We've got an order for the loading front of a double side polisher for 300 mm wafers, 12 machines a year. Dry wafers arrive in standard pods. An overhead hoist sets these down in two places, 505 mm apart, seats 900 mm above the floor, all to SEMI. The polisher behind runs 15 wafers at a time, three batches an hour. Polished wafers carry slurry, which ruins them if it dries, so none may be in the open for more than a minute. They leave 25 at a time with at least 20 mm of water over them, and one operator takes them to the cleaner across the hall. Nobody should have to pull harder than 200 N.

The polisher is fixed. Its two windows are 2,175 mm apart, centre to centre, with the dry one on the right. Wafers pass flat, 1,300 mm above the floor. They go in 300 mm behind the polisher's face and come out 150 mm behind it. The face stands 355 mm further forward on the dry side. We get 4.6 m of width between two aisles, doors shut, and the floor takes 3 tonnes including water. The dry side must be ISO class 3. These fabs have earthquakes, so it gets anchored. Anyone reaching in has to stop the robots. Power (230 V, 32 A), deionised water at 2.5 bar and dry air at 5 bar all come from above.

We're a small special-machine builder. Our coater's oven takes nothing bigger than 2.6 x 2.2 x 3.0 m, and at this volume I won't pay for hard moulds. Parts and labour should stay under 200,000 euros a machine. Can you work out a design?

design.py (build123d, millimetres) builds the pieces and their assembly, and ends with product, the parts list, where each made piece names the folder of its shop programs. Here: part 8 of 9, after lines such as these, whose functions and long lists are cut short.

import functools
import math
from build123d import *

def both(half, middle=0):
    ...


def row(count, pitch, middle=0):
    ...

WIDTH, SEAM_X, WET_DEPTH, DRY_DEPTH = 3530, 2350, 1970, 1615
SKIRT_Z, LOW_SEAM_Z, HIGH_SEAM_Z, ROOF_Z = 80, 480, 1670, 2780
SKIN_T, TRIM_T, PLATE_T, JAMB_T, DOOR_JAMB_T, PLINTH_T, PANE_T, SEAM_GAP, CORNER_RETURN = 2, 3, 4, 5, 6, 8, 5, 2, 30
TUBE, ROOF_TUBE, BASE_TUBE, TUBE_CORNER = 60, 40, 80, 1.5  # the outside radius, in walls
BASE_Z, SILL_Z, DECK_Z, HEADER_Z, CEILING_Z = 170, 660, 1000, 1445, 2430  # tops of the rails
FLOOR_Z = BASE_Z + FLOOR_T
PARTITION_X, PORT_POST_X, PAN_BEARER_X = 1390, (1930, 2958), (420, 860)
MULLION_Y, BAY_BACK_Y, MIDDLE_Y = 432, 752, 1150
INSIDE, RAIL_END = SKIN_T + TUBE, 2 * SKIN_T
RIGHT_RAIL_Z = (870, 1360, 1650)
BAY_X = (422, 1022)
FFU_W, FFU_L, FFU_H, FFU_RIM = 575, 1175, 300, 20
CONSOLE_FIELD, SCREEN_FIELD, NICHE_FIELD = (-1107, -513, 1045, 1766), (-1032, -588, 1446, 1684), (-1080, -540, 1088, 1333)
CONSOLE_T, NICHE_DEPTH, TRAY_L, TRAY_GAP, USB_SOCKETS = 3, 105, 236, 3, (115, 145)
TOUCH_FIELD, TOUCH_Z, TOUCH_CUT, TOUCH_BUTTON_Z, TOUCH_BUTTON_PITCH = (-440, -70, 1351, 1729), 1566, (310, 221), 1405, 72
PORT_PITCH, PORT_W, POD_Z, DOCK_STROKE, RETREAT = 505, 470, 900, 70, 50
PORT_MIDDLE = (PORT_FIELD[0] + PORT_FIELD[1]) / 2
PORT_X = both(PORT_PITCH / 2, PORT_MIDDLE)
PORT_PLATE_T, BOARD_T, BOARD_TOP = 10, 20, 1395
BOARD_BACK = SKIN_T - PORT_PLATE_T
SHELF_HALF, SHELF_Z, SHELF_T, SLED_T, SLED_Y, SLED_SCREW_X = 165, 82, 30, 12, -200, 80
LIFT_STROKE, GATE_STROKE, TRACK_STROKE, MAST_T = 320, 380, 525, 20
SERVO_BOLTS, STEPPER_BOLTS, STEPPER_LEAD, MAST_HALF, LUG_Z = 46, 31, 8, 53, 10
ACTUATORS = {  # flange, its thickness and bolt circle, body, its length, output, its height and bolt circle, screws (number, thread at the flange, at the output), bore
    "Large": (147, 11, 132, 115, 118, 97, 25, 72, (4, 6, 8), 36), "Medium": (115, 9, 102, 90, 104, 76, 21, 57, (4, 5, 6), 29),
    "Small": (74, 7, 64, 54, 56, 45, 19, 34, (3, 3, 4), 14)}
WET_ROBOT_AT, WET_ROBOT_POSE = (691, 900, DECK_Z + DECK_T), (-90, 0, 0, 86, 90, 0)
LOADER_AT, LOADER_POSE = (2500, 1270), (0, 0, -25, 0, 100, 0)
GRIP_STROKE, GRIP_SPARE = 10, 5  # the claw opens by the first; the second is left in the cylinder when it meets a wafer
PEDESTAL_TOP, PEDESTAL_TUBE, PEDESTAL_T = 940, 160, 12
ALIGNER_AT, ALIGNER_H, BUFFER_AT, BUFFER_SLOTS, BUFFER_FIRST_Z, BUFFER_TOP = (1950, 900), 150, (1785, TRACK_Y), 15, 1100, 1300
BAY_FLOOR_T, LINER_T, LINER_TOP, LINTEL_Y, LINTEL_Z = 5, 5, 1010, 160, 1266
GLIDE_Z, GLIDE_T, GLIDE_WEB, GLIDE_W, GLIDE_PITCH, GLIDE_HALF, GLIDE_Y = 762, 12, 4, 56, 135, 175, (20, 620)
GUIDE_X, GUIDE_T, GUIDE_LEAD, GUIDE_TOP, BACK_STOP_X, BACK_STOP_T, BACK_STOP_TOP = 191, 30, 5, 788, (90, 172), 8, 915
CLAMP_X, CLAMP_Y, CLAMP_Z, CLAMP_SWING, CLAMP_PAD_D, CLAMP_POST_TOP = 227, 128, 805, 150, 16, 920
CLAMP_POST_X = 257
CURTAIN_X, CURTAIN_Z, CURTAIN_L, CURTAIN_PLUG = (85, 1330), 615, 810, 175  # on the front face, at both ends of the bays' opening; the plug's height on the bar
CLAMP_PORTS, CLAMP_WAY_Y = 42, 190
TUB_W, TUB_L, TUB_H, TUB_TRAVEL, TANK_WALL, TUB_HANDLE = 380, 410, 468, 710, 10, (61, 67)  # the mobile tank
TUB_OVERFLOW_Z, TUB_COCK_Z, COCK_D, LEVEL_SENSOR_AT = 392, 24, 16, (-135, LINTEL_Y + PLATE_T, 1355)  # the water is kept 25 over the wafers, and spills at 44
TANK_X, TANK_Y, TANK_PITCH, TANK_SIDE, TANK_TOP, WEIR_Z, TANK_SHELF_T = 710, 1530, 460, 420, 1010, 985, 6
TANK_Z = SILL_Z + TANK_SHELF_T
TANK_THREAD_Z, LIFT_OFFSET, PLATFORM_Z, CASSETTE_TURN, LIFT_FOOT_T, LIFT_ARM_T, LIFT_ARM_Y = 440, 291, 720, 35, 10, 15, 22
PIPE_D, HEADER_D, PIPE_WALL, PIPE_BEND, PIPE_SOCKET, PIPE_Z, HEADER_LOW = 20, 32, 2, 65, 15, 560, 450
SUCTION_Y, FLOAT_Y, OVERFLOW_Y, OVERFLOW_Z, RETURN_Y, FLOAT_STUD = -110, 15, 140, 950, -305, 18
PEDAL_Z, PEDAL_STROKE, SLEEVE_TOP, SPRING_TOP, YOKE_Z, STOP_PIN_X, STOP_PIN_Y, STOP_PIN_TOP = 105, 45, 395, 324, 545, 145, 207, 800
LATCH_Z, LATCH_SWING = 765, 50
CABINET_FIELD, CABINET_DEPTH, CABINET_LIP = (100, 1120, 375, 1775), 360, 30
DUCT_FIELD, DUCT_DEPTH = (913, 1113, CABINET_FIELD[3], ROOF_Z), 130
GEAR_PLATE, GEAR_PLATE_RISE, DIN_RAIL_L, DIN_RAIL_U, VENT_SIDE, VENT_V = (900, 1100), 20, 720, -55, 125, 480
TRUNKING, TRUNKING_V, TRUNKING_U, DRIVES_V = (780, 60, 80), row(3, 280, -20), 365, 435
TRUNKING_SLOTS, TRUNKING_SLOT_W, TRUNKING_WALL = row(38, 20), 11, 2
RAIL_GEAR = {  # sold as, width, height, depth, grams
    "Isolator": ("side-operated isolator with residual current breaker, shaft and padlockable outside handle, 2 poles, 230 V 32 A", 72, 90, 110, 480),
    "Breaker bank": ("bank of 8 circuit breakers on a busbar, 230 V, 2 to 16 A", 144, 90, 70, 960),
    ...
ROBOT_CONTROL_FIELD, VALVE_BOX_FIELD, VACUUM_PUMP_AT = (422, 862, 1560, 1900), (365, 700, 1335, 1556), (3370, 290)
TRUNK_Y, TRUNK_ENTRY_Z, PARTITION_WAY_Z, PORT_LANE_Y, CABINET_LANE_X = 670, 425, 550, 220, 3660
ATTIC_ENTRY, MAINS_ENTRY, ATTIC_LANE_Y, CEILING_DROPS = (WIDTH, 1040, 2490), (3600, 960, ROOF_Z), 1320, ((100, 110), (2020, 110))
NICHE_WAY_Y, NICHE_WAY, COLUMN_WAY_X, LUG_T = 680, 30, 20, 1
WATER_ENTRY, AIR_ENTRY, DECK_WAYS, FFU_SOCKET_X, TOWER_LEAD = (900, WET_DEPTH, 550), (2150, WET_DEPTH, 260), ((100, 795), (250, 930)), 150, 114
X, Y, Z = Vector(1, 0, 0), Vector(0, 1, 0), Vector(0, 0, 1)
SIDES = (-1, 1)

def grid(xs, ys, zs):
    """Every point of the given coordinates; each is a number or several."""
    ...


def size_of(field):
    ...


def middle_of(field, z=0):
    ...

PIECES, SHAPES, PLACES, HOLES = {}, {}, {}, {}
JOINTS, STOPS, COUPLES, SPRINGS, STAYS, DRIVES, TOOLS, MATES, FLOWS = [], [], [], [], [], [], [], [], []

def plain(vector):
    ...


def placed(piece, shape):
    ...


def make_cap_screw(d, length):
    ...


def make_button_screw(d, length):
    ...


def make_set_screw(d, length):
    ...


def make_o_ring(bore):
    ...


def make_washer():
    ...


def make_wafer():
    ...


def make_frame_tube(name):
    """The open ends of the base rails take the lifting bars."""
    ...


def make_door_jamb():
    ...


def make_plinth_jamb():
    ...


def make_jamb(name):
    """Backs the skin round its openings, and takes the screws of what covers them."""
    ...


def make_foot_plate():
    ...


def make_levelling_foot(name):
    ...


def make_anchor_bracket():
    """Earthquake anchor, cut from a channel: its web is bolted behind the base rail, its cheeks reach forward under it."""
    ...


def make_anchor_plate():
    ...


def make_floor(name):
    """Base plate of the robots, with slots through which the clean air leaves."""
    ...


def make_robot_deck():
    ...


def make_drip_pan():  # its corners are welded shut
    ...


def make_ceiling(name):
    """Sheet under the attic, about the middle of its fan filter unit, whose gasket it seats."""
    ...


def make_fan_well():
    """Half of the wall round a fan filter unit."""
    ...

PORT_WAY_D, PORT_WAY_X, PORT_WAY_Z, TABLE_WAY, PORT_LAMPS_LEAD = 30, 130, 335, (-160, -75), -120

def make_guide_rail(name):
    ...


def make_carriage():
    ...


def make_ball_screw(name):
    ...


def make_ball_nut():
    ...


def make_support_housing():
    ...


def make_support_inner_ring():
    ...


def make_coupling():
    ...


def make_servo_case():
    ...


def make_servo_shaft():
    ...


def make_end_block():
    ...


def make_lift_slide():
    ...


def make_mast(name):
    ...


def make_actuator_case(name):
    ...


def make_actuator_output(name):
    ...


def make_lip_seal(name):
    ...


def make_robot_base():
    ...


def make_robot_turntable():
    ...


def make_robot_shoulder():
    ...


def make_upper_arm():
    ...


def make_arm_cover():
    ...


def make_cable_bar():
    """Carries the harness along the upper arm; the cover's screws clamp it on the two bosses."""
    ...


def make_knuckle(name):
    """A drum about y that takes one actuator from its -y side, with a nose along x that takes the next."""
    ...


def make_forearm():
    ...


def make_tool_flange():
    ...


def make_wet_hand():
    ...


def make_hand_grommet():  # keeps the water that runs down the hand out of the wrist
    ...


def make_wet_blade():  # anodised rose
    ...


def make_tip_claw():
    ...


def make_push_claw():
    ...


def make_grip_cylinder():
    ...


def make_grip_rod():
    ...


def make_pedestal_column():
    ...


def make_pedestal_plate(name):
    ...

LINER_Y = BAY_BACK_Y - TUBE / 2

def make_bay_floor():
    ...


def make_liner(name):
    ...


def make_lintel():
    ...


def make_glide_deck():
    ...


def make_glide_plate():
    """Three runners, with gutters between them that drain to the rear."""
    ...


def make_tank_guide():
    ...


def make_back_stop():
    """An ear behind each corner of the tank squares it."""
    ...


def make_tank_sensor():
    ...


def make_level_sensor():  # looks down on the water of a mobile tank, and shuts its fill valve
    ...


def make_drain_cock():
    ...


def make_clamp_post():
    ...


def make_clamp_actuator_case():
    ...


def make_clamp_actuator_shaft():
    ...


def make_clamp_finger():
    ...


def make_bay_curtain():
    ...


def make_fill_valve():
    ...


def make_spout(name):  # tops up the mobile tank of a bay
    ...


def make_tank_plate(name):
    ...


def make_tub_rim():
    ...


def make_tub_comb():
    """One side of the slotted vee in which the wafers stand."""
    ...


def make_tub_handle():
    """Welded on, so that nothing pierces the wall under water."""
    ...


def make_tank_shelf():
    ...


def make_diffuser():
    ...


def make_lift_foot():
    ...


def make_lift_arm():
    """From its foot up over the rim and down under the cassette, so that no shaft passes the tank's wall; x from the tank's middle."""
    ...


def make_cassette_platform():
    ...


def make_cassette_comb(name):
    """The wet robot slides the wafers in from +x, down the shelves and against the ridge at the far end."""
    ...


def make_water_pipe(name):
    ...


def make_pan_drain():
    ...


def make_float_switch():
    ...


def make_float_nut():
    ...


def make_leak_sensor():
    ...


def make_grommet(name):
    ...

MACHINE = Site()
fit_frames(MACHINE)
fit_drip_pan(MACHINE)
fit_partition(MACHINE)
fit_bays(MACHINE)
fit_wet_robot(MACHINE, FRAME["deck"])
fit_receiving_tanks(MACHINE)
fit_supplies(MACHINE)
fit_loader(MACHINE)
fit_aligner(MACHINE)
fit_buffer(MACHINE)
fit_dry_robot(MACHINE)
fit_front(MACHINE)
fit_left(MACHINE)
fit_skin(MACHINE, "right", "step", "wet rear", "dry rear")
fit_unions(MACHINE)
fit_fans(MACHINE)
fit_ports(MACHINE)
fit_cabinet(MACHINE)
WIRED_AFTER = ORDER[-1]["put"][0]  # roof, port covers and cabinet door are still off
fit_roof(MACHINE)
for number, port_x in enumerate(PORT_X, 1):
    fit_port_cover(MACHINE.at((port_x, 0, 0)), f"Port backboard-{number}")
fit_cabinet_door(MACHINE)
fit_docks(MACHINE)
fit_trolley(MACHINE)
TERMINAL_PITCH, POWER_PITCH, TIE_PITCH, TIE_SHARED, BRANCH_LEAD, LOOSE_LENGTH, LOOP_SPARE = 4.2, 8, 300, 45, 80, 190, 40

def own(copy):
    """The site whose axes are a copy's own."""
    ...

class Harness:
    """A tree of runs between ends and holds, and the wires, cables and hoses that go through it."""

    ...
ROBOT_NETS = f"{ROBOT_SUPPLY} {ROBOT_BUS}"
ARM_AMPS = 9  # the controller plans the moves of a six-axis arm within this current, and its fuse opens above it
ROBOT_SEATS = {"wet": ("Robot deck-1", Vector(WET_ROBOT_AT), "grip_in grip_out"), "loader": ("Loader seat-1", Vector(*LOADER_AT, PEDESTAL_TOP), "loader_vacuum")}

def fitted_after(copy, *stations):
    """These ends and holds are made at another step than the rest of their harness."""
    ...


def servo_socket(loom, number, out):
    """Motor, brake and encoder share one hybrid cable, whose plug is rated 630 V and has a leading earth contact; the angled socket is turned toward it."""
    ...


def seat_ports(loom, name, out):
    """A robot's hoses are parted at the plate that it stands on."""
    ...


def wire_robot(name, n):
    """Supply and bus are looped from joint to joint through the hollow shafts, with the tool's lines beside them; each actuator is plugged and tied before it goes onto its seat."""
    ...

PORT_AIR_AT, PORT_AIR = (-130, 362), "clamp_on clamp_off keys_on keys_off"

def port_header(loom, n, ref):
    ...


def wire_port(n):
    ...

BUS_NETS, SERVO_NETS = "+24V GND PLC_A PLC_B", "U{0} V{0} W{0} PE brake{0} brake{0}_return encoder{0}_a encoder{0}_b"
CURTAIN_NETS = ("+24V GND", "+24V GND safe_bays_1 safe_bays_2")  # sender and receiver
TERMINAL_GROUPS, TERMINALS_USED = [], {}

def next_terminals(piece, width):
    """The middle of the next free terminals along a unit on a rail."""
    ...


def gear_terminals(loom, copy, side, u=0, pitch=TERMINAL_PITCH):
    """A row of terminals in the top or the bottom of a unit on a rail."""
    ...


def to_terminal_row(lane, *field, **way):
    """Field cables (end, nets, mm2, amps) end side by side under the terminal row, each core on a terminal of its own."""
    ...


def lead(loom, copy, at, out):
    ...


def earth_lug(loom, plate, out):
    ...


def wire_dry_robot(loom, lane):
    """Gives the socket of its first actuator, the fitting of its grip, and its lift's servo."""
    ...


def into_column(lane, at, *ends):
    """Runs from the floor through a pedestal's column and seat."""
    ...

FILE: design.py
def wire_port_feeds(loom, lane, servo_lane, n, valves):
    """Gives the door's servo and the board's two cables."""
    x, z = PORT_X[n - 1], PORT_WAY_Z
    plugs = [port_header(loom, n, ref) for ref in ("J1", "J4")]
    air = loom.ports(f"Port backboard-{n}", (PORT_AIR_AT[0], BOARD_BACK, PORT_AIR_AT[1]), Y, depth=BOARD_T)
    left, right = both(PORT_WAY_X, x)
    fork = loom.fork((left, 70, 250), Z)
    lane.branch((left, 70, FLOOR_Z + 7), fork)
    loom.run(fork, 78, air, bend=35)
    for plug in plugs:
        loom.run(fork, (left, 70, z - 6), (left - 4, -75, z - 6), (plug.at.X, -110, z + 15), 60, plug, bend=28)
    servo = servo_socket(loom, 5 + n, X)
    servo_lane.branch((right, 70, FLOOR_Z + 5), (right, 70, z), (right, -85, z), (x + 150, -85, SHELF_Z + 4), loom.tie(f"Port shelf-{n}", (x + 150, -170, SHELF_Z), Z, Y),
                (x + 150, -290, SHELF_Z + 4), (x + 150, -290, 215), (x + 150, -139, 205), 60, servo, bend=55)
    loom.hoses(valves, air, PORT_AIR)
    return servo, [(plugs[0], "VIN GND", 0.75, 3), (plugs[1], "PLC_A PLC_B GND", 0.14, 0.1, "screened cable")]


def wire_bay(loom, sill, n, valves):
    """Gives the cables of its clamps' switches, its end of the light curtain, and its level and tank sensors."""
    field, ports, tee = [], [], loom.splice("Y piece", (BAY_X[n - 1] - 60, BAY_BACK_Y + 15, SILL_Z - TUBE - 50), X)
    loom.run(sill(BAY_X[n - 1] + 80), tee, slack=6)
    for k, side in enumerate(SIDES):
        x, copy = BAY_X[n - 1] + side * CLAMP_POST_X, 2 * n - 1 + k
        post, case = loom.tie(f"Clamp post-{copy}", (x, LINTEL_Y + 6, 760), Y, Z), f"Clamp actuator case-{copy}"
        sill.branch((x, 690, SILL_Z - TUBE - 10), (x, 620, SILL_Z - 7), *loom.ties("Bay floor-1", (x, 560, SILL_Z), (x, 320, SILL_Z), -Z), (x, 270, SILL_Z - 7), (x, CLAMP_WAY_Y + 5, SILL_Z - 40),
                    (x, CLAMP_WAY_Y - 3, 690), (x, LINTEL_Y + 13, 730), post, lead=-BRANCH_LEAD if copy == 4 else BRANCH_LEAD, bend=35)
        ports.append(loom.ports(case, (0, LINTEL_Y - CLAMP_Y, CLAMP_PORTS - 4), Y, pitch=8))
        reeds = loom.end(case, "M8", (0, LINTEL_Y - CLAMP_Y, CLAMP_PORTS + 5), Y)
        for end, out in ((ports[-1], 50), (reeds, 30)):
            loom.run(post, (x, LINTEL_Y + 13, 785), out, end, bend=22)
        field.append((reeds, f"+24V clamp{copy}_open clamp{copy}_shut", 0.14))
        if side == SIDES[n - 1]:  # round the post's outer edge and forward to the bar
            curtain = loom.end(f"Bay curtain-{n}", "M8", (0, 0, CURTAIN_PLUG), Y)
            loom.run(post, (x, LINTEL_Y + 13, 785), (CURTAIN_X[n - 1], LINTEL_Y + 30, CURTAIN_Z + CURTAIN_PLUG), 25, curtain, bend=22)
            field.append((curtain, CURTAIN_NETS[k], 0.14))
        if side < 0:
            level, (_, y, z) = loom.end(f"Level sensor-{n}", "M8", (-9, 0, 12), -X, sunk=False), LEVEL_SENSOR_AT
            loom.run(post, (x, y + 6, 785), (x - 24, y + 5, 830), loom.tie(f"Clamp post-{copy}", (x - 24, LINTEL_Y + 6, 900), Y, Z), loom.tie("Lintel-1", (x - 24, y, LINTEL_Z + 20), Y, Z),
                     (x - 24, y + 3, z), loom.tie("Lintel-1", (x + 15, y, z), Y, X), level, bend=25)
            field.append((level, f"+24V GND level{n}", 0.14))
    for a, b in ((valves, tee), (tee, ports[0]), (tee, ports[1])):
        loom.hoses(a, b, f"bay{n}_on bay{n}_off")
    sensor, x = lead(loom, f"Tank sensor-{n}", (0, 15, -28), -Z), BAY_X[n - 1] + SIDES[n - 1] * 125
    stop_x, stop_y = sensor.at.X, GLIDE_Y[1] + BACK_STOP_T
    held = loom.tie(f"Back stop-{n}", (stop_x, stop_y, 740), Y, Z)
    sill.branch((x, LINER_Y - 40, SILL_Z - TUBE - 10), (x, LINER_Y - 40, 685), (stop_x, stop_y + 3, 715), held, (stop_x, stop_y + 3, 760), 25, sensor, bend=30, lead=50)
    return [*field, (sensor, f"+24V GND tank{n}", 0.14)]


def wire_tanks(loom, sill, valves):
    """Gives the lifts' servos, the pump's lead, and the sensors' cables."""
    under, shelf = SILL_Z - TUBE, "Tank shelf-1"
    back = loom.lane(shelf, (1100, 0, SILL_Z), -Z, Y)

    def under_rail(x):
        tie = loom.tie("Shelf rail-1", (x, MIDDLE_Y, under), -Z, Y)
        sill.branch(tie, lead=100)
        return tie
    rails = under_rail(200), under_rail(1100)
    loom.run(rails[1], (1100, 1230, under - 8), (1100, 1290, SILL_Z - 5), back(1350))
    servos = []
    for n, side in enumerate(SIDES, 1):
        x, y = TANK_X + side * (TANK_PITCH / 2 + LIFT_OFFSET + MAST_T / 2), TANK_Y - MAST_HALF
        servos.append(servo_socket(loom, n, Y))
        above = loom.tie(shelf, (x + side * 15, 1410, TANK_Z), Z, Y)
        loom.run(rails[n - 1], rails[n - 1].foot + (0, 60, -5), (x + side * 55, 1240, under), (x + side * 50, 1300, TANK_Z + 14), (x + side * 15, 1365, TANK_Z + 5), above)
        loom.run(above, (x, y - 4, TANK_Z + 4), *loom.ties(f"Tank mast-{n}", (x, y, 760), (x, y, 1100), -Y, 3), (x, y - 5, 1150),
                 (x, y - 115, 1170), (servos[-1].at.X, y - 115, servos[-1].at.Z), servos[-1])
    pump, leak, level = lead(loom, "Water pump-1", (-175, 22, -55), Y), lead(loom, "Leak sensor-1", (0, 0, 20), Z), loom.end("Float switch-1", "M8", (0, 0, -FLOAT_STUD), -Z, sunk=False)
    loom.run(under_rail(pump.at.X), (pump.at.X, 1210, under - 4), (pump.at.X, 1300, pump.at.Z), pump)
    back.branch((leak.at.X, leak.at.Y, under), leak)
    across, pilot = loom.lane(shelf, (0, 1600, SILL_Z), -Z, -X), loom.ports("Inlet valve-1", (36, 0, -55), X, Y)
    back.branch(across(1020))
    across.branch(level.at - Z * 30, level, bend=22, rise=60)
    loom.run(across(640), (585, 1600, SILL_Z - 4), (585, 1600, pilot.at.Z), 60, pilot)
    loom.hoses(valves, pilot, "fresh_water")
    return servos, pump, [(leak, "+24V GND leak", 0.14), (level, "+24V level", 0.14)]


def wire_floor():
    """From the cabinet along the floor to the robots and the ports, and through the partition to the wet section."""
    loom, x, under = Harness("Floor", WIRED_AFTER), CABINET_LANE_X, SILL_Z - TUBE
    terminals, side, top = (loom.lane(*lane) for lane in (("Cabinet bottom-1", (x, 0, CABINET_FIELD[2] + SKIN_T), Z, -Y), ("Cabinet shell-1", (x, CABINET_FIELD[0] + SKIN_T, 0), Y, Z),
                                                          ("Cabinet end-1", (x, 0, CABINET_FIELD[3] - SKIN_T), -Z, Y)))
    dry, middle, dry_front, middle_front = (loom.lane(f"{floor} floor-1", (0, y, FLOOR_Z), Z, -X) for y in (TRUNK_Y, PORT_LANE_Y) for floor in ("Dry", "Middle"))
    cross, sill = loom.lane("Dry floor-1", (3100, 0, FLOOR_Z), Z, -Y), loom.lane("Sill rail-2", (0, BAY_BACK_Y, under), -Z, -X)
    loom.run(top(200), (x, 113, 1762), side(1660))
    loom.run(side(490), (x, 113, 388), terminals(220))
    loom.run(terminals(560), (x, TRUNK_Y, 405), (WIDTH, TRUNK_Y, TRUNK_ENTRY_Z), (3410, TRUNK_Y, TRUNK_ENTRY_Z), (3390, TRUNK_Y, 203), dry(3260))
    loom.run(dry(2420), middle(2250))
    loom.run(middle(1640), (1530, TRUNK_Y, 194), (1530, TRUNK_Y, PARTITION_WAY_Z), (1340, TRUNK_Y, PARTITION_WAY_Z), (1270, BAY_BACK_Y, under - 18), sill(1200))
    dry.branch(cross(560), lead=100)
    cross.branch(dry_front(3020))
    loom.run(dry_front(2400), middle_front(2140))

    wall, riser = loom.lane("Right middle panel-1", (WIDTH - SKIN_T, 0, 1130), -X, -Y), [loom.tie(f"Right rail-{k + 1}", (WIDTH - INSIDE, 820, RIGHT_RAIL_Z[k]), -X, Z) for k in (0, 1)]
    loom.run(dry(3260), (3330, TRUNK_Y + 20, 200), (3380, 820, 198), (3510, 820, 198), loom.tie("Right lower panel-1", (WIDTH - SKIN_T, 820, 440), -X, Z), (3510, 820, 600), (3450, 820, 760), *riser)
    loom.run(riser[0], (3452, 820, 960), (3515, 820, 1130), wall(720))

    def valve_ports(y, d=4):
        ports = loom.ports("Valve terminal-1", (middle_of(VALVE_BOX_FIELD)[0] - y, -size_of(VALVE_BOX_FIELD)[1] / 2, 40), -Y, pitch=9, d=d)
        wall.branch(ports.at - Z * 90, ports)
        return ports

    def robot_socket(y, w, by="M17"):
        socket = loom.end("Robot controller-1", by, (middle_of(ROBOT_CONTROL_FIELD)[0] - y, -size_of(ROBOT_CONTROL_FIELD)[1] / 2, w), -Y)
        loom.run(riser[1], (3458, 820, 1410), 45, socket, bend=40)
        return socket

    robot_air, wet_air = valve_ports(650), valve_ports(590)
    *dry_arm, lift = wire_dry_robot(loom, cross)
    arms = {"dry": dry_arm, **{name: (loom.end(f"Large actuator case-{2 * n - 1}", "spring", (-26, 0, -ACTUATORS["Large"][4]), -Z, Y, 5, 3),
                                      seat_ports(loom, name, -Z)) for n, name in enumerate(ROBOT_SEATS, 1)}}
    into_column(dry, LOADER_AT, [(LOADER_AT[0] - 20, LOADER_AT[1], PEDESTAL_TOP - 20), 40, arms["loader"][0]], [arms["loader"][1]])
    behind = loom.tie("Bay back wall-1", (WET_ROBOT_AT[0], LINER_Y, 780), Y, Z)
    sill.branch((WET_ROBOT_AT[0], 830, under - 10), (WET_ROBOT_AT[0], 830, 680), (WET_ROBOT_AT[0], LINER_Y + 7, 720), behind, bend=40)
    loom.run(behind, (WET_ROBOT_AT[0], LINER_Y + 7, 850), (WET_ROBOT_AT[0] - 20, WET_ROBOT_AT[1], 880), Vector(WET_ROBOT_AT) - (20, 0, 20), 40, arms["wet"][0])
    loom.run(behind, (WET_ROBOT_AT[0], LINER_Y + 7, 850), 120, arms["wet"][1])
    for (name, (socket, air)), w in zip(arms.items(), row(3, 45, 90)):
        fitted_after(socket.entry["on"], socket)  # each robot comes from the bench with its cable
        loom.cable(robot_socket(830, w), socket, ROBOT_NETS, *((0.34, 2.5) if name == "dry" else (2.5, ARM_AMPS)), "robot cable")
        loom.hoses(robot_air, air, ROBOT_SEATS[name][2] if name in ROBOT_SEATS else "dry_vacuum")

    servos = {3: servo_socket(loom, 3, -Z), 4: servo_socket(loom, 4, -X), 5: lift}
    into_column(middle, ALIGNER_AT, [120, servos[3]])
    fitted_after("Servo case-3", servos[3])
    dry.branch((servos[4].at.X, 560, servos[4].at.Z), servos[4])
    column = loom.ties("Pedestal column-1", (2030, ALIGNER_AT[1], 380), (2030, ALIGNER_AT[1], 780), X, 3)
    middle.branch((2034, ALIGNER_AT[1], FLOOR_Z + 5), *column)
    chuck, edge = loom.end("Vacuum fitting-2", "fitting", (0, 0, 17), Z), lead(loom, "Edge sensor-1", (12, -15, 16), X)
    loom.run(column[-1], (2034, 900, 830), (2075, 900, 900), (2075, 800, 1000), 40, chuck, bend=30)
    loom.run(column[-1], (2034, 900, 830), (2075, 900, 900), (2075, 1080, 1000), 60, edge, bend=30)
    loom.hoses(robot_air, chuck, "aligner_vacuum")

    boards = []
    for n, lane, y in ((1, middle_front, 530), (2, dry_front, 485)):
        servos[5 + n], cables = wire_port_feeds(loom, lane, dry_front, n, valve_ports(y))
        boards += cables
    hoist = loom.end("Hoist link-1", "M8", (0, 0, 0), Y)
    dry_front.branch((PORT_MIDDLE, 5, FLOOR_Z + 4), *loom.ties("Port plate-1", (PORT_MIDDLE, SKIN_T, 280), (PORT_MIDDLE, SKIN_T, 1280), Y, 5), (PORT_MIDDLE, 5, 1300), (PORT_MIDDLE, 55, 1345), 32, hoist, bend=22)

    (servos[1], servos[2]), pump, sensors = wire_tanks(loom, sill, wet_air)
    pilots = loom.ports("Fill valve-1", (-84, 0, 52), -X, Y), loom.ports("Fill valve-2", (-45, 34, 52), Y)
    (way_x, way_y), back = DECK_WAYS[0], BAY_BACK_Y + TUBE / 2
    sill.branch((way_x, way_y, under - 30), loom.tie("Sill rail-2", (way_x, back, 640), Y, Z), loom.tie("Deck rail-1", (way_x, back, 955), Y, Z), (way_x, way_y, DECK_Z), (way_x, way_y, pilots[0].at.Z), pilots[0], bend=25, rise=20)
    loom.run(sill(1200), (1300, BAY_BACK_Y + 20, under - 15), (1372, back + 20, under - 15), *loom.ties("Deck post-2", (1372, back, 700), (1372, back, 960), Y), (1372, back + 5, pilots[1].at.Z), 50, pilots[1])
    for n, pilot in enumerate(pilots, 1):
        loom.hoses(wet_air, pilot, f"fill{n}")

    supply, inward = loom.end("Supply union-2", "fitting", (0, 0, -25), -Z), loom.lane("Middle floor-1", (AIR_ENTRY[0], 0, FLOOR_Z), Z, Y)
    middle.branch(inward(800))
    loom.run(inward(1700), (AIR_ENTRY[0], 1780, FLOOR_Z + 8), *from_the_roof(loom, supply, 2290, AIR_ENTRY))
    loom.hoses(supply, valve_ports(440, 8), "air", 12, 9)

    vacuum = lead(loom, "Vacuum pump-1", (-40, 35, 25), Y)
    loom.run(dry(3260), (vacuum.at.X, TRUNK_Y, 190), loom.tie("Dry floor-1", (vacuum.at.X, 480, FLOOR_Z), Z, Y), (vacuum.at.X, 430, 185), 50, vacuum)
    for n, servo in sorted(servos.items()):
        socket = loom.end(f"Servo drive-{(n + 3) // 4}", "M17", (row(4, 27)[(n - 1) % 4], 84, 108), Y)
        top.branch(socket, bend=45, lead=70)
        loom.cable(socket, servo, SERVO_NETS.format(n), 0.34, 1, "screened robot cable 600 V, hybrid, the encoder cores a twisted pair in a screen of their own")
    earth = gear_terminals(loom, "Terminal row-1", -1, next_terminals("Terminal row", 2 * POWER_PITCH), POWER_PITCH)
    earth.single = True
    terminals.branch(earth.at - Z * 50, earth, rise=25, bend=70)
    for lane in (dry, middle):
        lug = earth_lug(loom, lane.copy, -Y)
        lane.branch(lug)
        loom.wires([earth, lug], "6 mm2", "PE")
    to_terminal_row(terminals, (pump, "L_water N_water PE", 0.75, 0.5), (vacuum, "L_vacuum N_vacuum PE", 0.75, 0.6), (robot_socket(780, 70, "M23"), "+48V_1 GND_1 +48V_2 GND_2 PE", 2.5, 12), lead=100)
    to_terminal_row(terminals, (robot_socket(780, 130, "M12"), BUS_NETS, 0.34, 2.5), *boards)
    bus = loom.end("Valve terminal-1", "M12", (-size_of(VALVE_BOX_FIELD)[0] / 2, 0, 40), -X)
    loom.run(riser[1], (3458, 820, bus.at.Z), 40, bus, bend=30)
    to_terminal_row(terminals, (bus, BUS_NETS, 0.25, 0.7), (hoist, BUS_NETS, 0.14), (edge, BUS_NETS, 0.14))
    to_terminal_row(terminals, *sensors)
    for n in (1, 2):
        to_terminal_row(terminals, *wire_bay(loom, sill, n, wet_air))
    next_terminals("Terminal row", 6 * TERMINAL_PITCH)  # spare
    loom.close()


def from_the_roof(loom, union, x, entry):
    """The way of a hose from inside, out through the rear wall and up it to its union."""
    entry, y = Vector(entry), WET_DEPTH
    return [entry - Y * 90, entry + Y * 65, entry + (110, 65, 0), entry + (220, 8, 0) if x - entry.X > 400 else entry + (x - entry.X, 50, 60),
            *(loom.ties("Wet rear lower panel-1", entry + X * 300, (x - 150, y, entry.Z), Y, 3) + [(x, y + 8, entry.Z)] if x - entry.X > 400 else [(x, y + 6, entry.Z + 160)]),
            *loom.ties("Wet rear lower panel-1", (x, y, entry.Z + 240), (x, y, 1250), Y, 4), *loom.ties("Wet rear upper panel-1", (x, y, 1500), (x, y, 2500), Y, 5), (x, y + 8, 2560), 70, union]


def wire_water():
    """Fresh water runs through the inlet valve's T and a Y piece to the fill valves."""
    loom, x, (way_x, way_y) = Harness("Water line", WIRED_AFTER), 330, DECK_WAYS[1]
    supply = loom.end("Supply union-1", "fitting", (0, 0, -25), -Z)
    inlet = loom.end("Inlet valve-1", "fitting", X * 46, X)
    loom.run(inlet, 110, (inlet.at.X + 110, 1790, 600), (720, 1790, SILL_Z - 8), loom.tie("Tank shelf-1", (780, 1790, SILL_Z), -Z, X), (840, 1790, SILL_Z - 8), (WATER_ENTRY[0], 1790, WATER_ENTRY[2]),
             *from_the_roof(loom, supply, 2250, WATER_ENTRY), bend=50)
    loom.hoses(supply, inlet, "water", 12, 9)
    loom.close()

    loom = Harness("Fill line", "Vacuum pump-1")
    onward = loom.end("Inlet valve-1", "fitting", -X * 46, -X)
    fork, deck = loom.splice("Y piece", (420, 1060, DECK_Z - 10), X), "Robot deck-1"
    left, right = (loom.end(f"Fill valve-{n}", "fitting", (0, 46, 52), Y) for n in (1, 2))
    loom.run(onward, 104, (x, 1560, PIPE_Z), (x, 1480, SILL_Z - 8), loom.tie("Tank shelf-1", (x, 1400, SILL_Z), -Z, Y), (x, 1320, SILL_Z - 8), (x, 1230, PIPE_Z), (200, 1060, PIPE_Z), (200, 1060, DECK_Z - 8),
             loom.tie(deck, (x, 1060, DECK_Z), -Z, X), fork)
    loom.run(fork, *loom.ties(deck, (560, 1060, DECK_Z), (1200, 1060, DECK_Z), -Z, 3), (1270, 1060, DECK_Z - 8), (PARTITION_X, 1060, DECK_Z - 25), (PARTITION_X, 930, DECK_Z - 25), 170, right)
    loom.run(fork, (560, 1040, DECK_Z - 10), (560, way_y - 30, DECK_Z - 10), (500, way_y - 30, DECK_Z - 8), loom.tie(deck, (460, way_y - 30, DECK_Z), -Z, X), (400, way_y - 30, DECK_Z - 8), (340, way_y, 900), (way_x, way_y, 900), (way_x, way_y, left.at.Z), left, bend=48)
    for a, b in ((onward, fork), (fork, left), (fork, right)):
        loom.hoses(a, b, "water", 12, 9)
    loom.close()

    loom = Harness("Vacuum line", "Vacuum pump-1")
    pump, valves = loom.ports("Vacuum pump-1", (-5, 0, 180), Z, d=8), loom.ports("Valve terminal-1", (125, -size_of(VALVE_BOX_FIELD)[1] / 2, 40), -Y, d=8)
    loom.run(pump, 200, (WIDTH - INSIDE - 6, 350, 760), loom.tie("Right rail-1", (WIDTH - INSIDE, 350, RIGHT_RAIL_Z[0]), -X, Z), (WIDTH - INSIDE - 6, 350, 1000), 150, valves)
    loom.hoses(pump, valves, "vacuum", 8, 6)
    loom.close()


def button(loom, n, side=1):
    """A contact block's terminals and nets; a stop button has two channels."""
    copy = f"Contact block-{n}"
    stops = own(copy).point((0, 0, CONSOLE_T)) in [plain(place.position) for place in PLACES["Stop button"]]
    return loom.terminals(copy, (0, side * 20, -34), side * Y, 6), " ".join(f"safe_stop{n}_{k}" for k in (11, 12, 21, 22)) if stops else f"+24V button{n}"

def wire_attic():
    """From the cabinet up the duct and over the ceiling to the fans, the tower, the screens, the buttons and the door switches."""
    loom, z, (_, y, entry_z) = Harness("Attic", WIRED_AFTER), CEILING_Z + SKIN_T, ATTIC_ENTRY
    terminals, side = loom.lane("Cabinet bottom-1", (CABINET_LANE_X, 0, CABINET_FIELD[2] + SKIN_T), Z, -Y), loom.lane("Cabinet shell-1", (3660, CABINET_FIELD[1] - SKIN_T, 0), -Y, Z)
    dry, wet = (loom.lane(f"{kind} ceiling-1", (0, ATTIC_LANE_Y, z), Z, -X) for kind in ("Dry", "Wet"))
    loom.run(terminals(1000), (CABINET_LANE_X, 1104, 391), side(500))
    duct = loom.tie("Cable duct-1", (WIDTH + DUCT_DEPTH - SKIN_T, y, 1950), -X, Z)
    past_switch, above = (loom.ties("Cabinet shell-1", *grid(x, CABINET_FIELD[1] - SKIN_T, heights), -Y) for x, heights in ((3710, (1130, 1260)), (3660, (1460, 1560))))
    loom.run(side(930), (3660, 1105, 975), (3710, 1105, 1085), *past_switch, (3710, 1105, 1305), (3660, 1105, 1415), *above)
    loom.run(above[1], (3660, 1104, 1630), (3615, y, 1730), (3615, y, 1820), (3644, y, 1890), duct)
    loom.run(duct, loom.tie("Cable duct-1", (WIDTH + DUCT_DEPTH - SKIN_T, y, 2330), -X, Z), (3644, y, entry_z), (3490, y, entry_z), (3350, y, z + 40), loom.tie("Dry ceiling-1", (3350, 1180, z), Z, Y),
             (3350, ATTIC_LANE_Y, z + 14), dry(3230))
    loom.run(dry(2440), wet(2240))
    fans = []
    for n, lane in enumerate((wet, dry), 1):
        socket = loom.end(f"Fan filter box-{n}", "M12 power", (FFU_SOCKET_X, FFU_L / 2, (ROOF_Z - CEILING_Z) / 2 - SKIN_T), Y)
        lane.branch((socket.at.X, ATTIC_LANE_Y, socket.at.Z), socket)
        fans.append((socket, "L_fans N_fans PE", 0.75, 0.8))
    drops = []
    for x, drop_y in CEILING_DROPS:
        forward = loom.lane("Wet ceiling-1", (x, 0, z), Z, -Y)
        wet.branch(forward(1200))
        drops.append((forward, [forward(drop_y + 200), (x, drop_y + 140, z + 10), (x, drop_y + 70, z + 70), (x, drop_y, z + 70), (x, drop_y, CEILING_Z - 110)]))

    forward, drop = drops[0]
    tower = loom.end("Tower body-1", "M12", (0, TOWER_LEAD, 0), -Z)
    loom.run(drop[0], (95, tower.at.Y + 60, z + 10), (85, tower.at.Y, z + 30), 45, tower)
    post, front = loom.lane("Corner post-1", (35, INSIDE, 0), Y, -Z), loom.lane("Wet front middle panel-1", (0, SKIN_T, 1620), Y, X)
    screens, keys = loom.lane("Left upper panel-1", (SKIN_T, 0, 1840), X, Y), loom.lane("Left middle panel-1", (SKIN_T, 0, 1295), X, Y)
    loom.run(*drop, (35, INSIDE + 11, 2220), post(2150))
    post.branch((8, 110, 1840), screens(150))
    post.branch((80, INSIDE + 10, 1640), (80, 10, 1620), front(125), bend=28)
    post.branch((8, 85, 1295), keys(105), bend=22)
    panel = loom.end("Touch panel-1", "M12", (0, TOUCH_CUT[1] / 2 - 1, -35), Y)
    monitor = loom.end("Monitor-1", "M12", (150, size_of(SCREEN_FIELD)[1] / 2 + 14, -28), Y)
    for socket in (panel, monitor):
        screens.branch(socket.at + Z * 40, socket)
    buttons = [button(loom, n, 1 if n < 10 else -1) for n in range(1, 14)]
    for lane, some in ((front, buttons[:7]), (keys, buttons[9:])):
        for end, _ in some:
            lane.branch(end.at + Vector(end.entry["out"]) * 45, end, bend=25, lead=50)
    fitted_after("Contact block-13", *(end for end, _ in buttons[9:]))
    fitted_after(keys.copy, *keys.ties.values())

    _, drop = drops[1]
    high = [loom.lane(f"{kind} front upper panel-1", (0, SKIN_T, 2150), Y, X) for kind in ("Wet", "Dry")]
    fork = loom.tie("Wet front upper panel-1", (2020, SKIN_T, 2220), Y, Z)
    loom.run(*drop, (2020, 9, 2270), fork, (2020, 8, 2150), high[0](2100))
    loom.run(high[0](2100), high[1](2450))
    doors = []
    for n, start, x, way in ((1, [fork, (2020, 8, 2150)], PORT_POST_X[0], -1), (2, [high[1](2800)], PORT_POST_X[1], 1)):
        socket = loom.end(f"Door switch-{n}", "M12", (0, 36, -18), Y)
        loom.run(*start, (x - way * 60, INSIDE + 4, 2150), loom.tie(f"Port post-{n}", (x, INSIDE, 2150), Y, X), (x + way * 60, INSIDE + 4, 2150), (socket.at.X, socket.at.Y, 2150), socket, bend=30)
        doors.append((socket, f"+24V GND safe_door{n}_1 safe_door{n}_2 lock{n}"))
    down = loom.ties("Dry front upper panel-1", (2850, SKIN_T, 2060), (2850, SKIN_T, 1720), Y)
    high[1].branch(*down)
    for end, _ in buttons[7:9]:
        loom.run(down[1], (2850, 6, 1670), 60, end)
    for field in (buttons[:7], buttons[7:], doors, [(panel, BUS_NETS, 0.25, 0.5), (monitor, BUS_NETS, 0.5, 1.5), (tower, "GND blue green yellow red")], fans):
        to_terminal_row(terminals, *field)
    loom.close()


def wire_keyboard():
    loom, back = Harness("Keyboard", "Trackball-1"), NICHE_DEPTH - SKIN_T
    ties = loom.ties("Keyboard niche-1", (back, NICHE_WAY_Y, 1220), (back, NICHE_WAY_Y, 1270), -X)
    loom.run(*ties)
    for (copy, at), u in zip({"Keyboard-1": (75, -150, 8), "Trackball-1": (55, 0, 12)}.items(), USB_SOCKETS):
        end, plug = lead(loom, copy, at, X), loom.end("Monitor-1", "USB-A", (u, -size_of(SCREEN_FIELD)[1] / 2 - 14, -30), -Y, X)
        loom.run(end, 60, (back - 4, NICHE_WAY_Y, 1100), ties[0], bend=70, slack=15)
        loom.run(ties[1], (back - 4, NICHE_WAY_Y, 1295), (NICHE_DEPTH - NICHE_WAY, NICHE_WAY_Y, NICHE_FIELD[3]), 30, plug, bend=25)
        loom.entry["cables"].append({"kind": "USB cable", "d": 3.5, "from": end.name, "to": plug.name, "amps": 0.1})
        loom.lines.append((end, plug, 3.5))
    loom.close()


CIRCUITS = ("drives", "robots", "control", "water", "vacuum", "fans")  # breakers of 10, 13, 6, 2, 2 and 4 A
DUCT_FILL_H, DUCT_LEAD = 26, 45  # the bundle's height in a wiring duct, and how far before its slot a branch leaves it


def along_duct(loom, duct, start, ends):
    """Runs from the riser along a wiring duct; the wires of each end leave by the nearest slot."""
    middle, last = Vector(own(duct).point((0, 0, DUCT_FILL_H))), start
    ends = sorted(ends, key=lambda end: -end.at.Y)
    for end in ends:
        y, toward = min((middle.Y + u for u in TRUNKING_SLOTS), key=lambda y: abs(y - end.at.Y)), -Vector(end.entry["out"])
        if last is start or last.at.Y - y > 2 * DUCT_LEAD and end is not ends[-1]:
            fork = loom.fork((middle.X, y + DUCT_LEAD, middle.Z), Y)
            loom.run(last, *[(middle.X, start.at.Y, middle.Z)] * (last is start), fork, bend=40, inside=last is not start and duct, dressed=True)
            last = fork
        corner = Vector(end.at.X, y, middle.Z)
        loom.run(last, corner, corner + toward * (TRUNKING[1] / 2 + 6), 14, end, bend=20, dressed=True)


def wire_cabinet():
    """Mains by the isolator, the breakers and both contactors to the drives and supplies; from these, the PLC and the safety relay to the terminal row."""
    loom, riser = Harness("Cabinet", WIRED_AFTER), "Riser duct-1"
    ducts = {f"Wiring duct-{k + 1}": [] for k in range(len(TRUNKING_V))}
    x, y, _ = own(riser).point((0, 0, DUCT_FILL_H))

    def to_duct(end):
        beyond = end.at + Vector(end.entry["out"]) * 100
        ducts[min(ducts, key=lambda duct: abs(own(duct).place.position.Z - beyond.Z))].append(end)
        return end

    def top(copy, u=0, pitch=TERMINAL_PITCH):
        return to_duct(gear_terminals(loom, copy, 1, u, pitch))

    def bottom(copy, u=0, pitch=TERMINAL_PITCH):
        return to_duct(gear_terminals(loom, copy, -1, u, pitch))

    forks = [loom.fork((x, y, own(duct).place.position.Z + 60), Z) for duct in ducts]
    inlet, bared, lane = Vector(MAINS_ENTRY) + Z * 2, forks[-1].at + Z * 60, Vector(MAINS_ENTRY[0], DUCT_FIELD[0] + SKIN_T)
    mains = loom.station("ends", "mains", {"by": "open", "at": plain(inlet), "out": plain(-Z)}, inlet)
    cores = loom.station("ends", "mains cores", {"by": "strip", "at": plain(bared), "along": plain(Z)}, bared)
    fitted_after("Mains gland-1", *(down := loom.ties("Cable duct-1", lane + Z * 2450, lane + Z * 1950, Y, 3)))
    loom.run(mains, 120, lane + (0, 6, 2520), *down, lane + (0, 6, 1890), lane + (0, 35, 1810), lane + (0, 35, 1740),
             (x - DUCT_FILL_H + 7, y, 1660), loom.tie("Gear plate-1", (x - DUCT_FILL_H, y, 1590), X, Z), (x - DUCT_FILL_H + 7, y, 1560), bared + Z * 30, cores)
    loom.run(cores, *forks[::-1], inside=riser, dressed=True)
    loom.cable(mains, cores, "L N PE", 6, 16)
    earth, lug = top("Terminal row-1", EARTH_U, POWER_PITCH), earth_lug(loom, "Gear plate-1", Z)
    earth.single = True
    loom.run(forks[0], (x, y, 660), lug.at + (4, 0, 25), lug, dressed=True)
    loom.wires([cores, top("Isolator-1", 0, 18)], "6 mm2", "L N", 16)
    loom.wires([cores, earth, lug], "6 mm2", "PE")
    loom.wires([bottom("Isolator-1", 0, 18), bottom("Breaker bank-1", 0, 18)], "6 mm2", "L_on N_on", 16)
    breakers = {name: top("Breaker bank-1", u, 9) for name, u in zip(CIRCUITS, row(8, 18))}
    supplies = [top(f"Robot supply-{n}", 0, POWER_PITCH) for n in (2, 1)]
    drives, logic = ([to_duct(loom.terminals(f"Servo drive-{n}", (u, -84, 30), -Y, pitch)) for n in (2, 1)] for u, pitch in ((30, POWER_PITCH), (-30, TERMINAL_PITCH)))
    control, coils = top("Control supply-1", 0, POWER_PITCH), [top(f"Contactor-{n}", 14) for n in (1, 2)]
    (switched, feed), between = ([side(f"Contactor-{n}", -6, POWER_PITCH) for n in (1, 2)] for side in (top, bottom))
    for name, loads, amps in (("drives", drives, 4), ("robots", supplies, 7.5)):
        for ends, net in (([breakers[name], feed], f"L_{name}"), (between, f"L_{name}_k2"), ([switched, *loads], f"L_{name}_k1"), ([breakers[name], *loads], f"N_{name}"), ([earth, *loads], "PE")):
            loom.wires(ends, "1.5 mm2", net, amps * (net != "PE"))
    loom.wires([breakers["control"], control], "1.5 mm2", "L_control N_control", 2.5)
    loom.wires([earth, control], "1.5 mm2", "PE")

    plus, minus = (to_duct(loom.terminals("Control supply-1", (u, -RAIL_GEAR["Control supply"][2] / 2, w), -Y)) for u, w in ((-10, 25), (12, 45)))
    plc, safety = top("Controller-1"), top("Safety relay-1")
    plus.single = minus.single = plc.single = True
    fan = loom.end("Filter fan-1", "spring", (VENT_SIDE / 2 - 0.2, 0, -45), X, Y, 5, 3)
    loom.run(forks[0], (x, y, 745), (x, y + 45, 745), (x, CABINET_FIELD[1] - 5, 745), loom.tie("Cabinet shell-1", (3625, CABINET_FIELD[1] - SKIN_T, 745), -Y, X), (3660, fan.at.Y, 745), 75, fan,
             bend=20, dressed=True, cover="sleeve")
    for loads in ([plc], [safety], logic, [fan]):
        for source, net in ((plus, "+24V"), (minus, "GND")):
            loom.wires([source, *loads], "0.5 mm2", net, 1.5)
    loom.pair([plc, *logic], "drive_bus_a drive_bus_b")
    for a, b in zip([safety, *logic], logic):  # a jacket keeps each safety circuit from shorting to another
        loom.cable(a, b, "torque_off_1 torque_off_2")
    for n, coil in enumerate(coils, 1):
        loom.cable(safety, coil, f"coil{n} coil{n}_return", 0.5, 0.3)
        loom.cable(safety, bottom(f"Contactor-{n}", 14), f"mirror{n} mirror{n}_return")

    sources = {"+24V": plus, "VIN": plus, "GND": minus}
    for n in (1, 2):
        sources |= dict.fromkeys((f"+48V_{n}", f"GND_{n}"), bottom(f"Robot supply-{n}", 0, POWER_PITCH))
    for u, nets in TERMINAL_GROUPS:  # like nets of a group are bridged, and its earth terminals bite into the rail
        group = top("Terminal row-1", u)
        group.nets = nets
        signals = [net for net in nets if net.islower()]
        for piece, some in (("Controller", [net for net in signals if not net.startswith("safe")]), ("Safety relay", [net for net in signals if net.startswith("safe")])):
            if some:  # one system cable from the group to its inputs and outputs
                loom.cable(group, bottom(f"{piece}-1", next_terminals(piece, TERMINAL_PITCH * (len(some) + 1))), " ".join(some), 0.14)
        if "PLC_A" in nets:
            loom.pair([plc, group], "PLC_A PLC_B")
        for net in dict.fromkeys(net for net in nets if net not in (*signals, "PE", "PLC_A", "PLC_B")):
            if net in sources:
                loom.wires([sources[net], group], *(("2.5 mm2", net, 12) if net[-1].isdigit() else ("0.5 mm2", net, 3)))
            else:
                loom.wires([breakers[net[2:]], group], "1.5 mm2", net, 2)
    loom.wires([plc, top("Terminal row-1", RELAY_U)], "0.5 mm2", "water_relay vacuum_relay relay_return")
    for (duct, ends), fork in zip(ducts.items(), forks):
        along_duct(loom, duct, fork, ends)
    loom.close()


for number, robot in enumerate(ROBOT_SEATS, 1):
    wire_robot(robot, number)
    wire_port(number)
wire_floor()
EARTH_U, RELAY_U = (next_terminals("Terminal row", 6 * POWER_PITCH) for _ in range(2))
wire_attic()
wire_water()
wire_keyboard()
wire_cabinet()


def arm(name, *angles):
    return {f"{name} axis {k + 1}": angle for k, angle in enumerate(angles)}


def each(names, value):
    return {joint["name"]: value for joint in JOINTS if joint["name"].startswith(names[0]) and joint["name"].endswith(names[1])}


WET_OVER_TANK, LOADER_OVER_ALIGNER = arm("wet", -29.5, 10.9, -19.5, -86, 8.6, -29.5), arm("loader", -146, 37, 13, 0, -35, -56)
CYCLE = [  # seconds, moves
    (0.6, {**each(("right port", "key"), 90), "left port stage": -DOCK_STROKE, "wet axis 3": -10}),
    (0.6, {"right port retreat": RETREAT, "wet axis 4": -40}),
    (1.4, {"right port door": -GATE_STROKE, "dry lift": 100, **WET_OVER_TANK}),
    (1.0, {"dry reach": -78, **arm("wet", -29.5, 12.4, 2.2, -86, -14.6, -29.5), "left cassette lift": -100}),
    (1.0, {"dry lift": 108, **arm("wet", -29.5, 25.3, 11.6, -86, -36.9, -29.5), "left cassette lift": -200}),
    (1.2, {"dry reach": 0, "edge grip": -GRIP_STROKE, "left cassette lift": -LIFT_STROKE}),
    (1.4, {"dry track": PORT_PITCH, "dry turn": -152, "dry lift": 190, "edge grip": 0, **WET_OVER_TANK}),
    (0.8, {"dry reach": -52, "right cassette lift": -80, **each(("left bay", "clamp"), CLAMP_SWING), "tank stop": -PEDAL_STROKE}),
    (0.8, {"dry reach": 0, "dry lift": 172, "right cassette lift": -160, "mobile tank": 200}),
    (1.6, {"dry track": 0, "dry turn": 0, "dry lift": 0, "aligner": 720, **LOADER_OVER_ALIGNER, "right cassette lift": -LIFT_STROKE, "mobile tank": TUB_TRAVEL}),
    (0.6, {**arm("loader", -146, 52, 13.7, 0, -50.7, -56), "tank stop": 0, "tank latch": LATCH_SWING}),
    (0.6, LOADER_OVER_ALIGNER),
    (1.6, {**arm("loader", 60, 13, 47, 0, -45, -30), **each(("", "cassette lift"), -160)}),
    (1.6, {**arm("loader", 60, 49, 1, 0, -35, -30), **each(("", "cassette lift"), 0)})]
SHOW = [{"light": True, "seconds": 0.4}] + [{"move": {**moves, **each(("", " fan"), 500 * (k + 1))}, "seconds": seconds} for k, (seconds, moves) in enumerate(CYCLE)]

if __name__ == "__main__":
    assembly = Compound(children=[
        *placed("Wet base rail", make_frame_tube("Wet base rail")),  # Wet base rail
        *placed("Wet base cross", make_frame_tube("Wet base cross")),  # Wet base cross
        *placed("Wet joint cross", make_frame_tube("Wet joint cross")),  # Wet joint cross
        *placed("Middle floor", make_floor("Middle floor")),  # Middle floor
        *placed("Pedestal column", make_pedestal_column()),  # Pedestal column
        *placed("Aligner seat", make_pedestal_plate("Aligner seat")),  # Aligner seat
        *placed("Buffer seat", make_pedestal_plate("Buffer seat")),  # Buffer seat
        *placed("Corner post", make_frame_tube("Corner post")),  # Corner post
        *placed("Wall post", make_frame_tube("Wall post")),  # Wall post
        *placed("Port post", make_frame_tube("Port post")),  # Port post
        *placed("Partition post", make_frame_tube("Partition post")),  # Partition post
        *placed("Wet joint post", make_frame_tube("Wet joint post")),  # Wet joint post
        *placed("Deck post", make_frame_tube("Deck post")),  # Deck post
        *placed("Sill rail", make_frame_tube("Sill rail")),  # Sill rail
        *placed("Shelf rail", make_frame_tube("Shelf rail")),  # Shelf rail
        *placed("Deck rail", make_frame_tube("Deck rail")),  # Deck rail
        *placed("Header rail", make_frame_tube("Header rail")),  # Header rail
        *placed("Bay side rail", make_frame_tube("Bay side rail")),  # Bay side rail
        *placed("Robot deck", make_robot_deck()),  # Robot deck
        *placed("Mullion", make_frame_tube("Mullion")),  # Mullion
        *placed("Plinth jamb", make_plinth_jamb()),  # Plinth jamb
        *placed("Console jamb", make_jamb("Console jamb")),  # Console jamb
        *placed("Tank jamb", make_jamb("Tank jamb")),  # Tank jamb
        *placed("Button jamb", make_jamb("Button jamb")),  # Button jamb
        *placed("Door jamb", make_door_jamb()),  # Door jamb
        *placed("Wet top rail", make_frame_tube("Wet top rail")),  # Wet top rail
        *placed("Wet top cross", make_frame_tube("Wet top cross")),  # Wet top cross
        *placed("Roof stub", make_frame_tube("Roof stub")),  # Roof stub
        *placed("Wet ceiling", make_ceiling("Wet ceiling")),  # Wet ceiling
        *placed("Small grommet", make_grommet("Small grommet")),  # Small grommet
        *placed("Fan well", make_fan_well()),  # Fan well
        *placed("Wet roof rail", make_frame_tube("Wet roof rail")),  # Wet roof rail
        *placed("Roof tie", make_frame_tube("Roof tie")),  # Roof tie
        *placed("Foot plate", make_foot_plate()),  # Foot plate
        *placed("Levelling foot", make_levelling_foot("Levelling foot")),  # Levelling foot
        *placed("Anchor foot", make_levelling_foot("Anchor foot")),  # Anchor foot
        *placed("Dry base rail", make_frame_tube("Dry base rail")),  # Dry base rail
        *placed("Dry joint cross", make_frame_tube("Dry joint cross")),  # Dry joint cross
        *placed("Dry base cross", make_frame_tube("Dry base cross")),  # Dry base cross
        *placed("Dry floor", make_floor("Dry floor")),  # Dry floor
        *placed("Loader seat", make_pedestal_plate("Loader seat")),  # Loader seat
        *placed("Dry joint post", make_frame_tube("Dry joint post")),  # Dry joint post
        *placed("Right rail", make_frame_tube("Right rail")),  # Right rail
        *placed("Dry top rail", make_frame_tube("Dry top rail")),  # Dry top rail
        *placed("Dry top cross", make_frame_tube("Dry top cross")),  # Dry top cross
        *placed("Dry ceiling", make_ceiling("Dry ceiling")),  # Dry ceiling
        *placed("Dry roof rail", make_frame_tube("Dry roof rail")),  # Dry roof rail
        *placed("Cap screw M8x20", make_cap_screw(8, 20)),  # Cap screw M8x20
        *placed("Anchor plate", make_anchor_plate()),  # Anchor plate
        *placed("Anchor bracket", make_anchor_bracket()),  # Anchor bracket
        *placed("Cap screw M8x25", make_cap_screw(8, 25)),  # Cap screw M8x25
        *placed("Drip pan", make_drip_pan()),  # Drip pan
        *placed("Pan drain", make_pan_drain()),  # Pan drain
        *placed("Leak sensor", make_leak_sensor()),  # Leak sensor
        *placed("Front partition", make_liner("Front partition")),  # Front partition
        *placed("Button screw M4x10", make_button_screw(4, 10)),  # Button screw M4x10
        *placed("Rear partition", make_liner("Rear partition")),  # Rear partition
        *placed("Large grommet", make_grommet("Large grommet")),  # Large grommet
        *placed("Bay floor", make_bay_floor()),  # Bay floor
        *placed("Glide deck", make_glide_deck()),  # Glide deck
        *placed("Back stop", make_back_stop()),  # Back stop
        *placed("Clamp post", make_clamp_post()),  # Clamp post
        *placed("Tank sensor", make_tank_sensor()),  # Tank sensor
        *placed("Glide plate", make_glide_plate()),  # Glide plate
        *placed("Tub bottom", make_tank_plate("Tub bottom")),  # Tub bottom
        *placed("Tub side", make_tank_plate("Tub side")),  # Tub side
        *placed("Tub comb", make_tub_comb()),  # Tub comb
        *placed("Tub front", make_tank_plate("Tub front")),  # Tub front
        *placed("Tub back", make_tank_plate("Tub back")),  # Tub back
        *placed("Tub handle", make_tub_handle()),  # Tub handle
        *placed("Drain cock", make_drain_cock()),  # Drain cock
        *placed("Tub rim", make_tub_rim()),  # Tub rim
        *placed("Tank guide", make_tank_guide()),  # Tank guide
        *placed("Cap screw M6x20", make_cap_screw(6, 20)),  # Cap screw M6x20
        *placed("Clamp actuator case", make_clamp_actuator_case()),  # Clamp actuator case
        *placed("Clamp actuator shaft", make_clamp_actuator_shaft()),  # Clamp actuator shaft
        *placed("Clamp finger", make_clamp_finger()),  # Clamp finger
        *placed("Set screw M4x5", make_set_screw(4, 5)),  # Set screw M4x5
        *placed("Cap screw M5x16", make_cap_screw(5, 16)),  # Cap screw M5x16
        *placed("Button screw M5x10", make_button_screw(5, 10)),  # Button screw M5x10
        *placed("Bay side wall", make_liner("Bay side wall")),  # Bay side wall
        *placed("Bay back wall", make_liner("Bay back wall")),  # Bay back wall
        *placed("Fill valve", make_fill_valve()),  # Fill valve
        *placed("Button screw M4x12", make_button_screw(4, 12)),  # Button screw M4x12
        *placed("Left spout", make_spout("Left spout")),  # Left spout
        *placed("Right spout", make_spout("Right spout")),  # Right spout
        *placed("Lintel", make_lintel()),  # Lintel
        *placed("Level sensor", make_level_sensor()),  # Level sensor
        *placed("Bay curtain", make_bay_curtain()),  # Bay curtain
        *placed("Robot base", make_robot_base()),  # Robot base
        *placed("Waist seal", make_lip_seal("Waist seal")),  # Waist seal
        *placed("Large actuator case", make_actuator_case("Large actuator case")),  # Large actuator case
        *placed("Large actuator output", make_actuator_output("Large actuator output")),  # Large actuator output
        *placed("Robot turntable", make_robot_turntable()),  # Robot turntable
        *placed("Robot shoulder", make_robot_shoulder()),  # Robot shoulder
        *placed("Shoulder seal", make_lip_seal("Shoulder seal")),  # Shoulder seal
        *placed("Upper arm", make_upper_arm()),  # Upper arm
        *placed("Robot elbow", make_knuckle("Robot elbow")),  # Robot elbow
        *placed("Medium actuator case", make_actuator_case("Medium actuator case")),  # Medium actuator case
        *placed("Medium actuator output", make_actuator_output("Medium actuator output")),  # Medium actuator output
        *placed("Small actuator case", make_actuator_case("Small actuator case")),  # Small actuator case
        *placed("Small actuator output", make_actuator_output("Small actuator output")),  # Small actuator output
        *placed("Cap screw M3x12", make_cap_screw(3, 12)),  # Cap screw M3x12
        *placed("Elbow seal", make_lip_seal("Elbow seal")),  # Elbow seal
        *placed("Forearm seal", make_lip_seal("Forearm seal")),  # Forearm seal
        *placed("Forearm", make_forearm()),  # Forearm
        *placed("Cap screw M4x16", make_cap_screw(4, 16)),  # Cap screw M4x16
        *placed("Robot wrist", make_knuckle("Robot wrist")),  # Robot wrist
        *placed("Tool flange", make_tool_flange()),  # Tool flange
        *placed("Cap screw M4x12", make_cap_screw(4, 12)),  # Cap screw M4x12
        *placed("Cap screw M6x16", make_cap_screw(6, 16)),  # Cap screw M6x16
        *placed("Cable bar", make_cable_bar()),  # Cable bar
        *placed("Arm cover", make_arm_cover()),  # Arm cover
        *placed("Cap screw M4x20", make_cap_screw(4, 20)),  # Cap screw M4x20
        *placed("Wet hand", make_wet_hand()),  # Wet hand
        *placed("Button screw M5x20", make_button_screw(5, 20)),  # Button screw M5x20
        *placed("Hand grommet", make_hand_grommet()),  # Hand grommet
        *placed("Wet blade", make_wet_blade()),  # Wet blade
        *placed("Grip cylinder", make_grip_cylinder()),  # Grip cylinder
        *placed("Grip rod", make_grip_rod()),  # Grip rod
        *placed("Cap screw M3x25", make_cap_screw(3, 25)),  # Cap screw M3x25
        *placed("Push claw", make_push_claw()),  # Push claw
        *placed("Cap screw M3x16", make_cap_screw(3, 16)),  # Cap screw M3x16
        *placed("Wafer", make_wafer()),  # Wafer
        *placed("Tip claw", make_tip_claw()),  # Tip claw
        *placed("Button screw M3x5", make_button_screw(3, 5)),  # Button screw M3x5
        *placed("Cap screw M10x30", make_cap_screw(10, 30)),  # Cap screw M10x30
        *placed("Tank shelf", make_tank_shelf()),  # Tank shelf
        *placed("Tank bottom", make_tank_plate("Tank bottom")),  # Tank bottom
        *placed("Diffuser", make_diffuser()),  # Diffuser
        *placed("Tank side", make_tank_plate("Tank side")),  # Tank side
        *placed("Tank end", make_tank_plate("Tank end")),  # Tank end
        *placed("Tank weir", make_tank_plate("Tank weir")),  # Tank weir
        *placed("Washer", make_washer()),  # Washer
        *placed("O ring 13x1", make_o_ring(13)),  # O ring 13x1
        *placed("Float switch", make_float_switch()),  # Float switch
        *placed("Float nut", make_float_nut()),  # Float nut
        *placed("Tank mast", make_mast("Tank mast")),  # Tank mast
        *placed("Support housing", make_support_housing()),  # Support housing
        *placed("Support inner ring", make_support_inner_ring()),  # Support inner ring
        *placed("Lift guide rail", make_guide_rail("Lift guide rail")),  # Lift guide rail
        *placed("Carriage", make_carriage()),  # Carriage
        *placed("Lift slide", make_lift_slide()),  # Lift slide
        *placed("Lift ball screw", make_ball_screw("Lift ball screw")),  # Lift ball screw
        *placed("Ball nut", make_ball_nut()),  # Ball nut
        *placed("End block", make_end_block()),  # End block
        *placed("Cap screw M5x50", make_cap_screw(5, 50)),  # Cap screw M5x50
        *placed("Coupling", make_coupling()),  # Coupling
        *placed("Servo case", make_servo_case()),  # Servo case
        *placed("Servo shaft", make_servo_shaft()),  # Servo shaft
        *placed("Lift foot", make_lift_foot()),  # Lift foot
        *placed("Lift arm", make_lift_arm()),  # Lift arm
        *placed("Cassette platform", make_cassette_platform()),  # Cassette platform
        *placed("Cassette comb", make_cassette_comb("Cassette comb")),  # Cassette comb
        *placed("Mirrored cassette comb", make_cassette_comb("Mirrored cassette comb")),  # Mirrored cassette comb
        *placed("Cap screw M6x12", make_cap_screw(6, 12)),  # Cap screw M6x12
        *placed("Feed header", make_water_pipe("Feed header")),  # Feed header
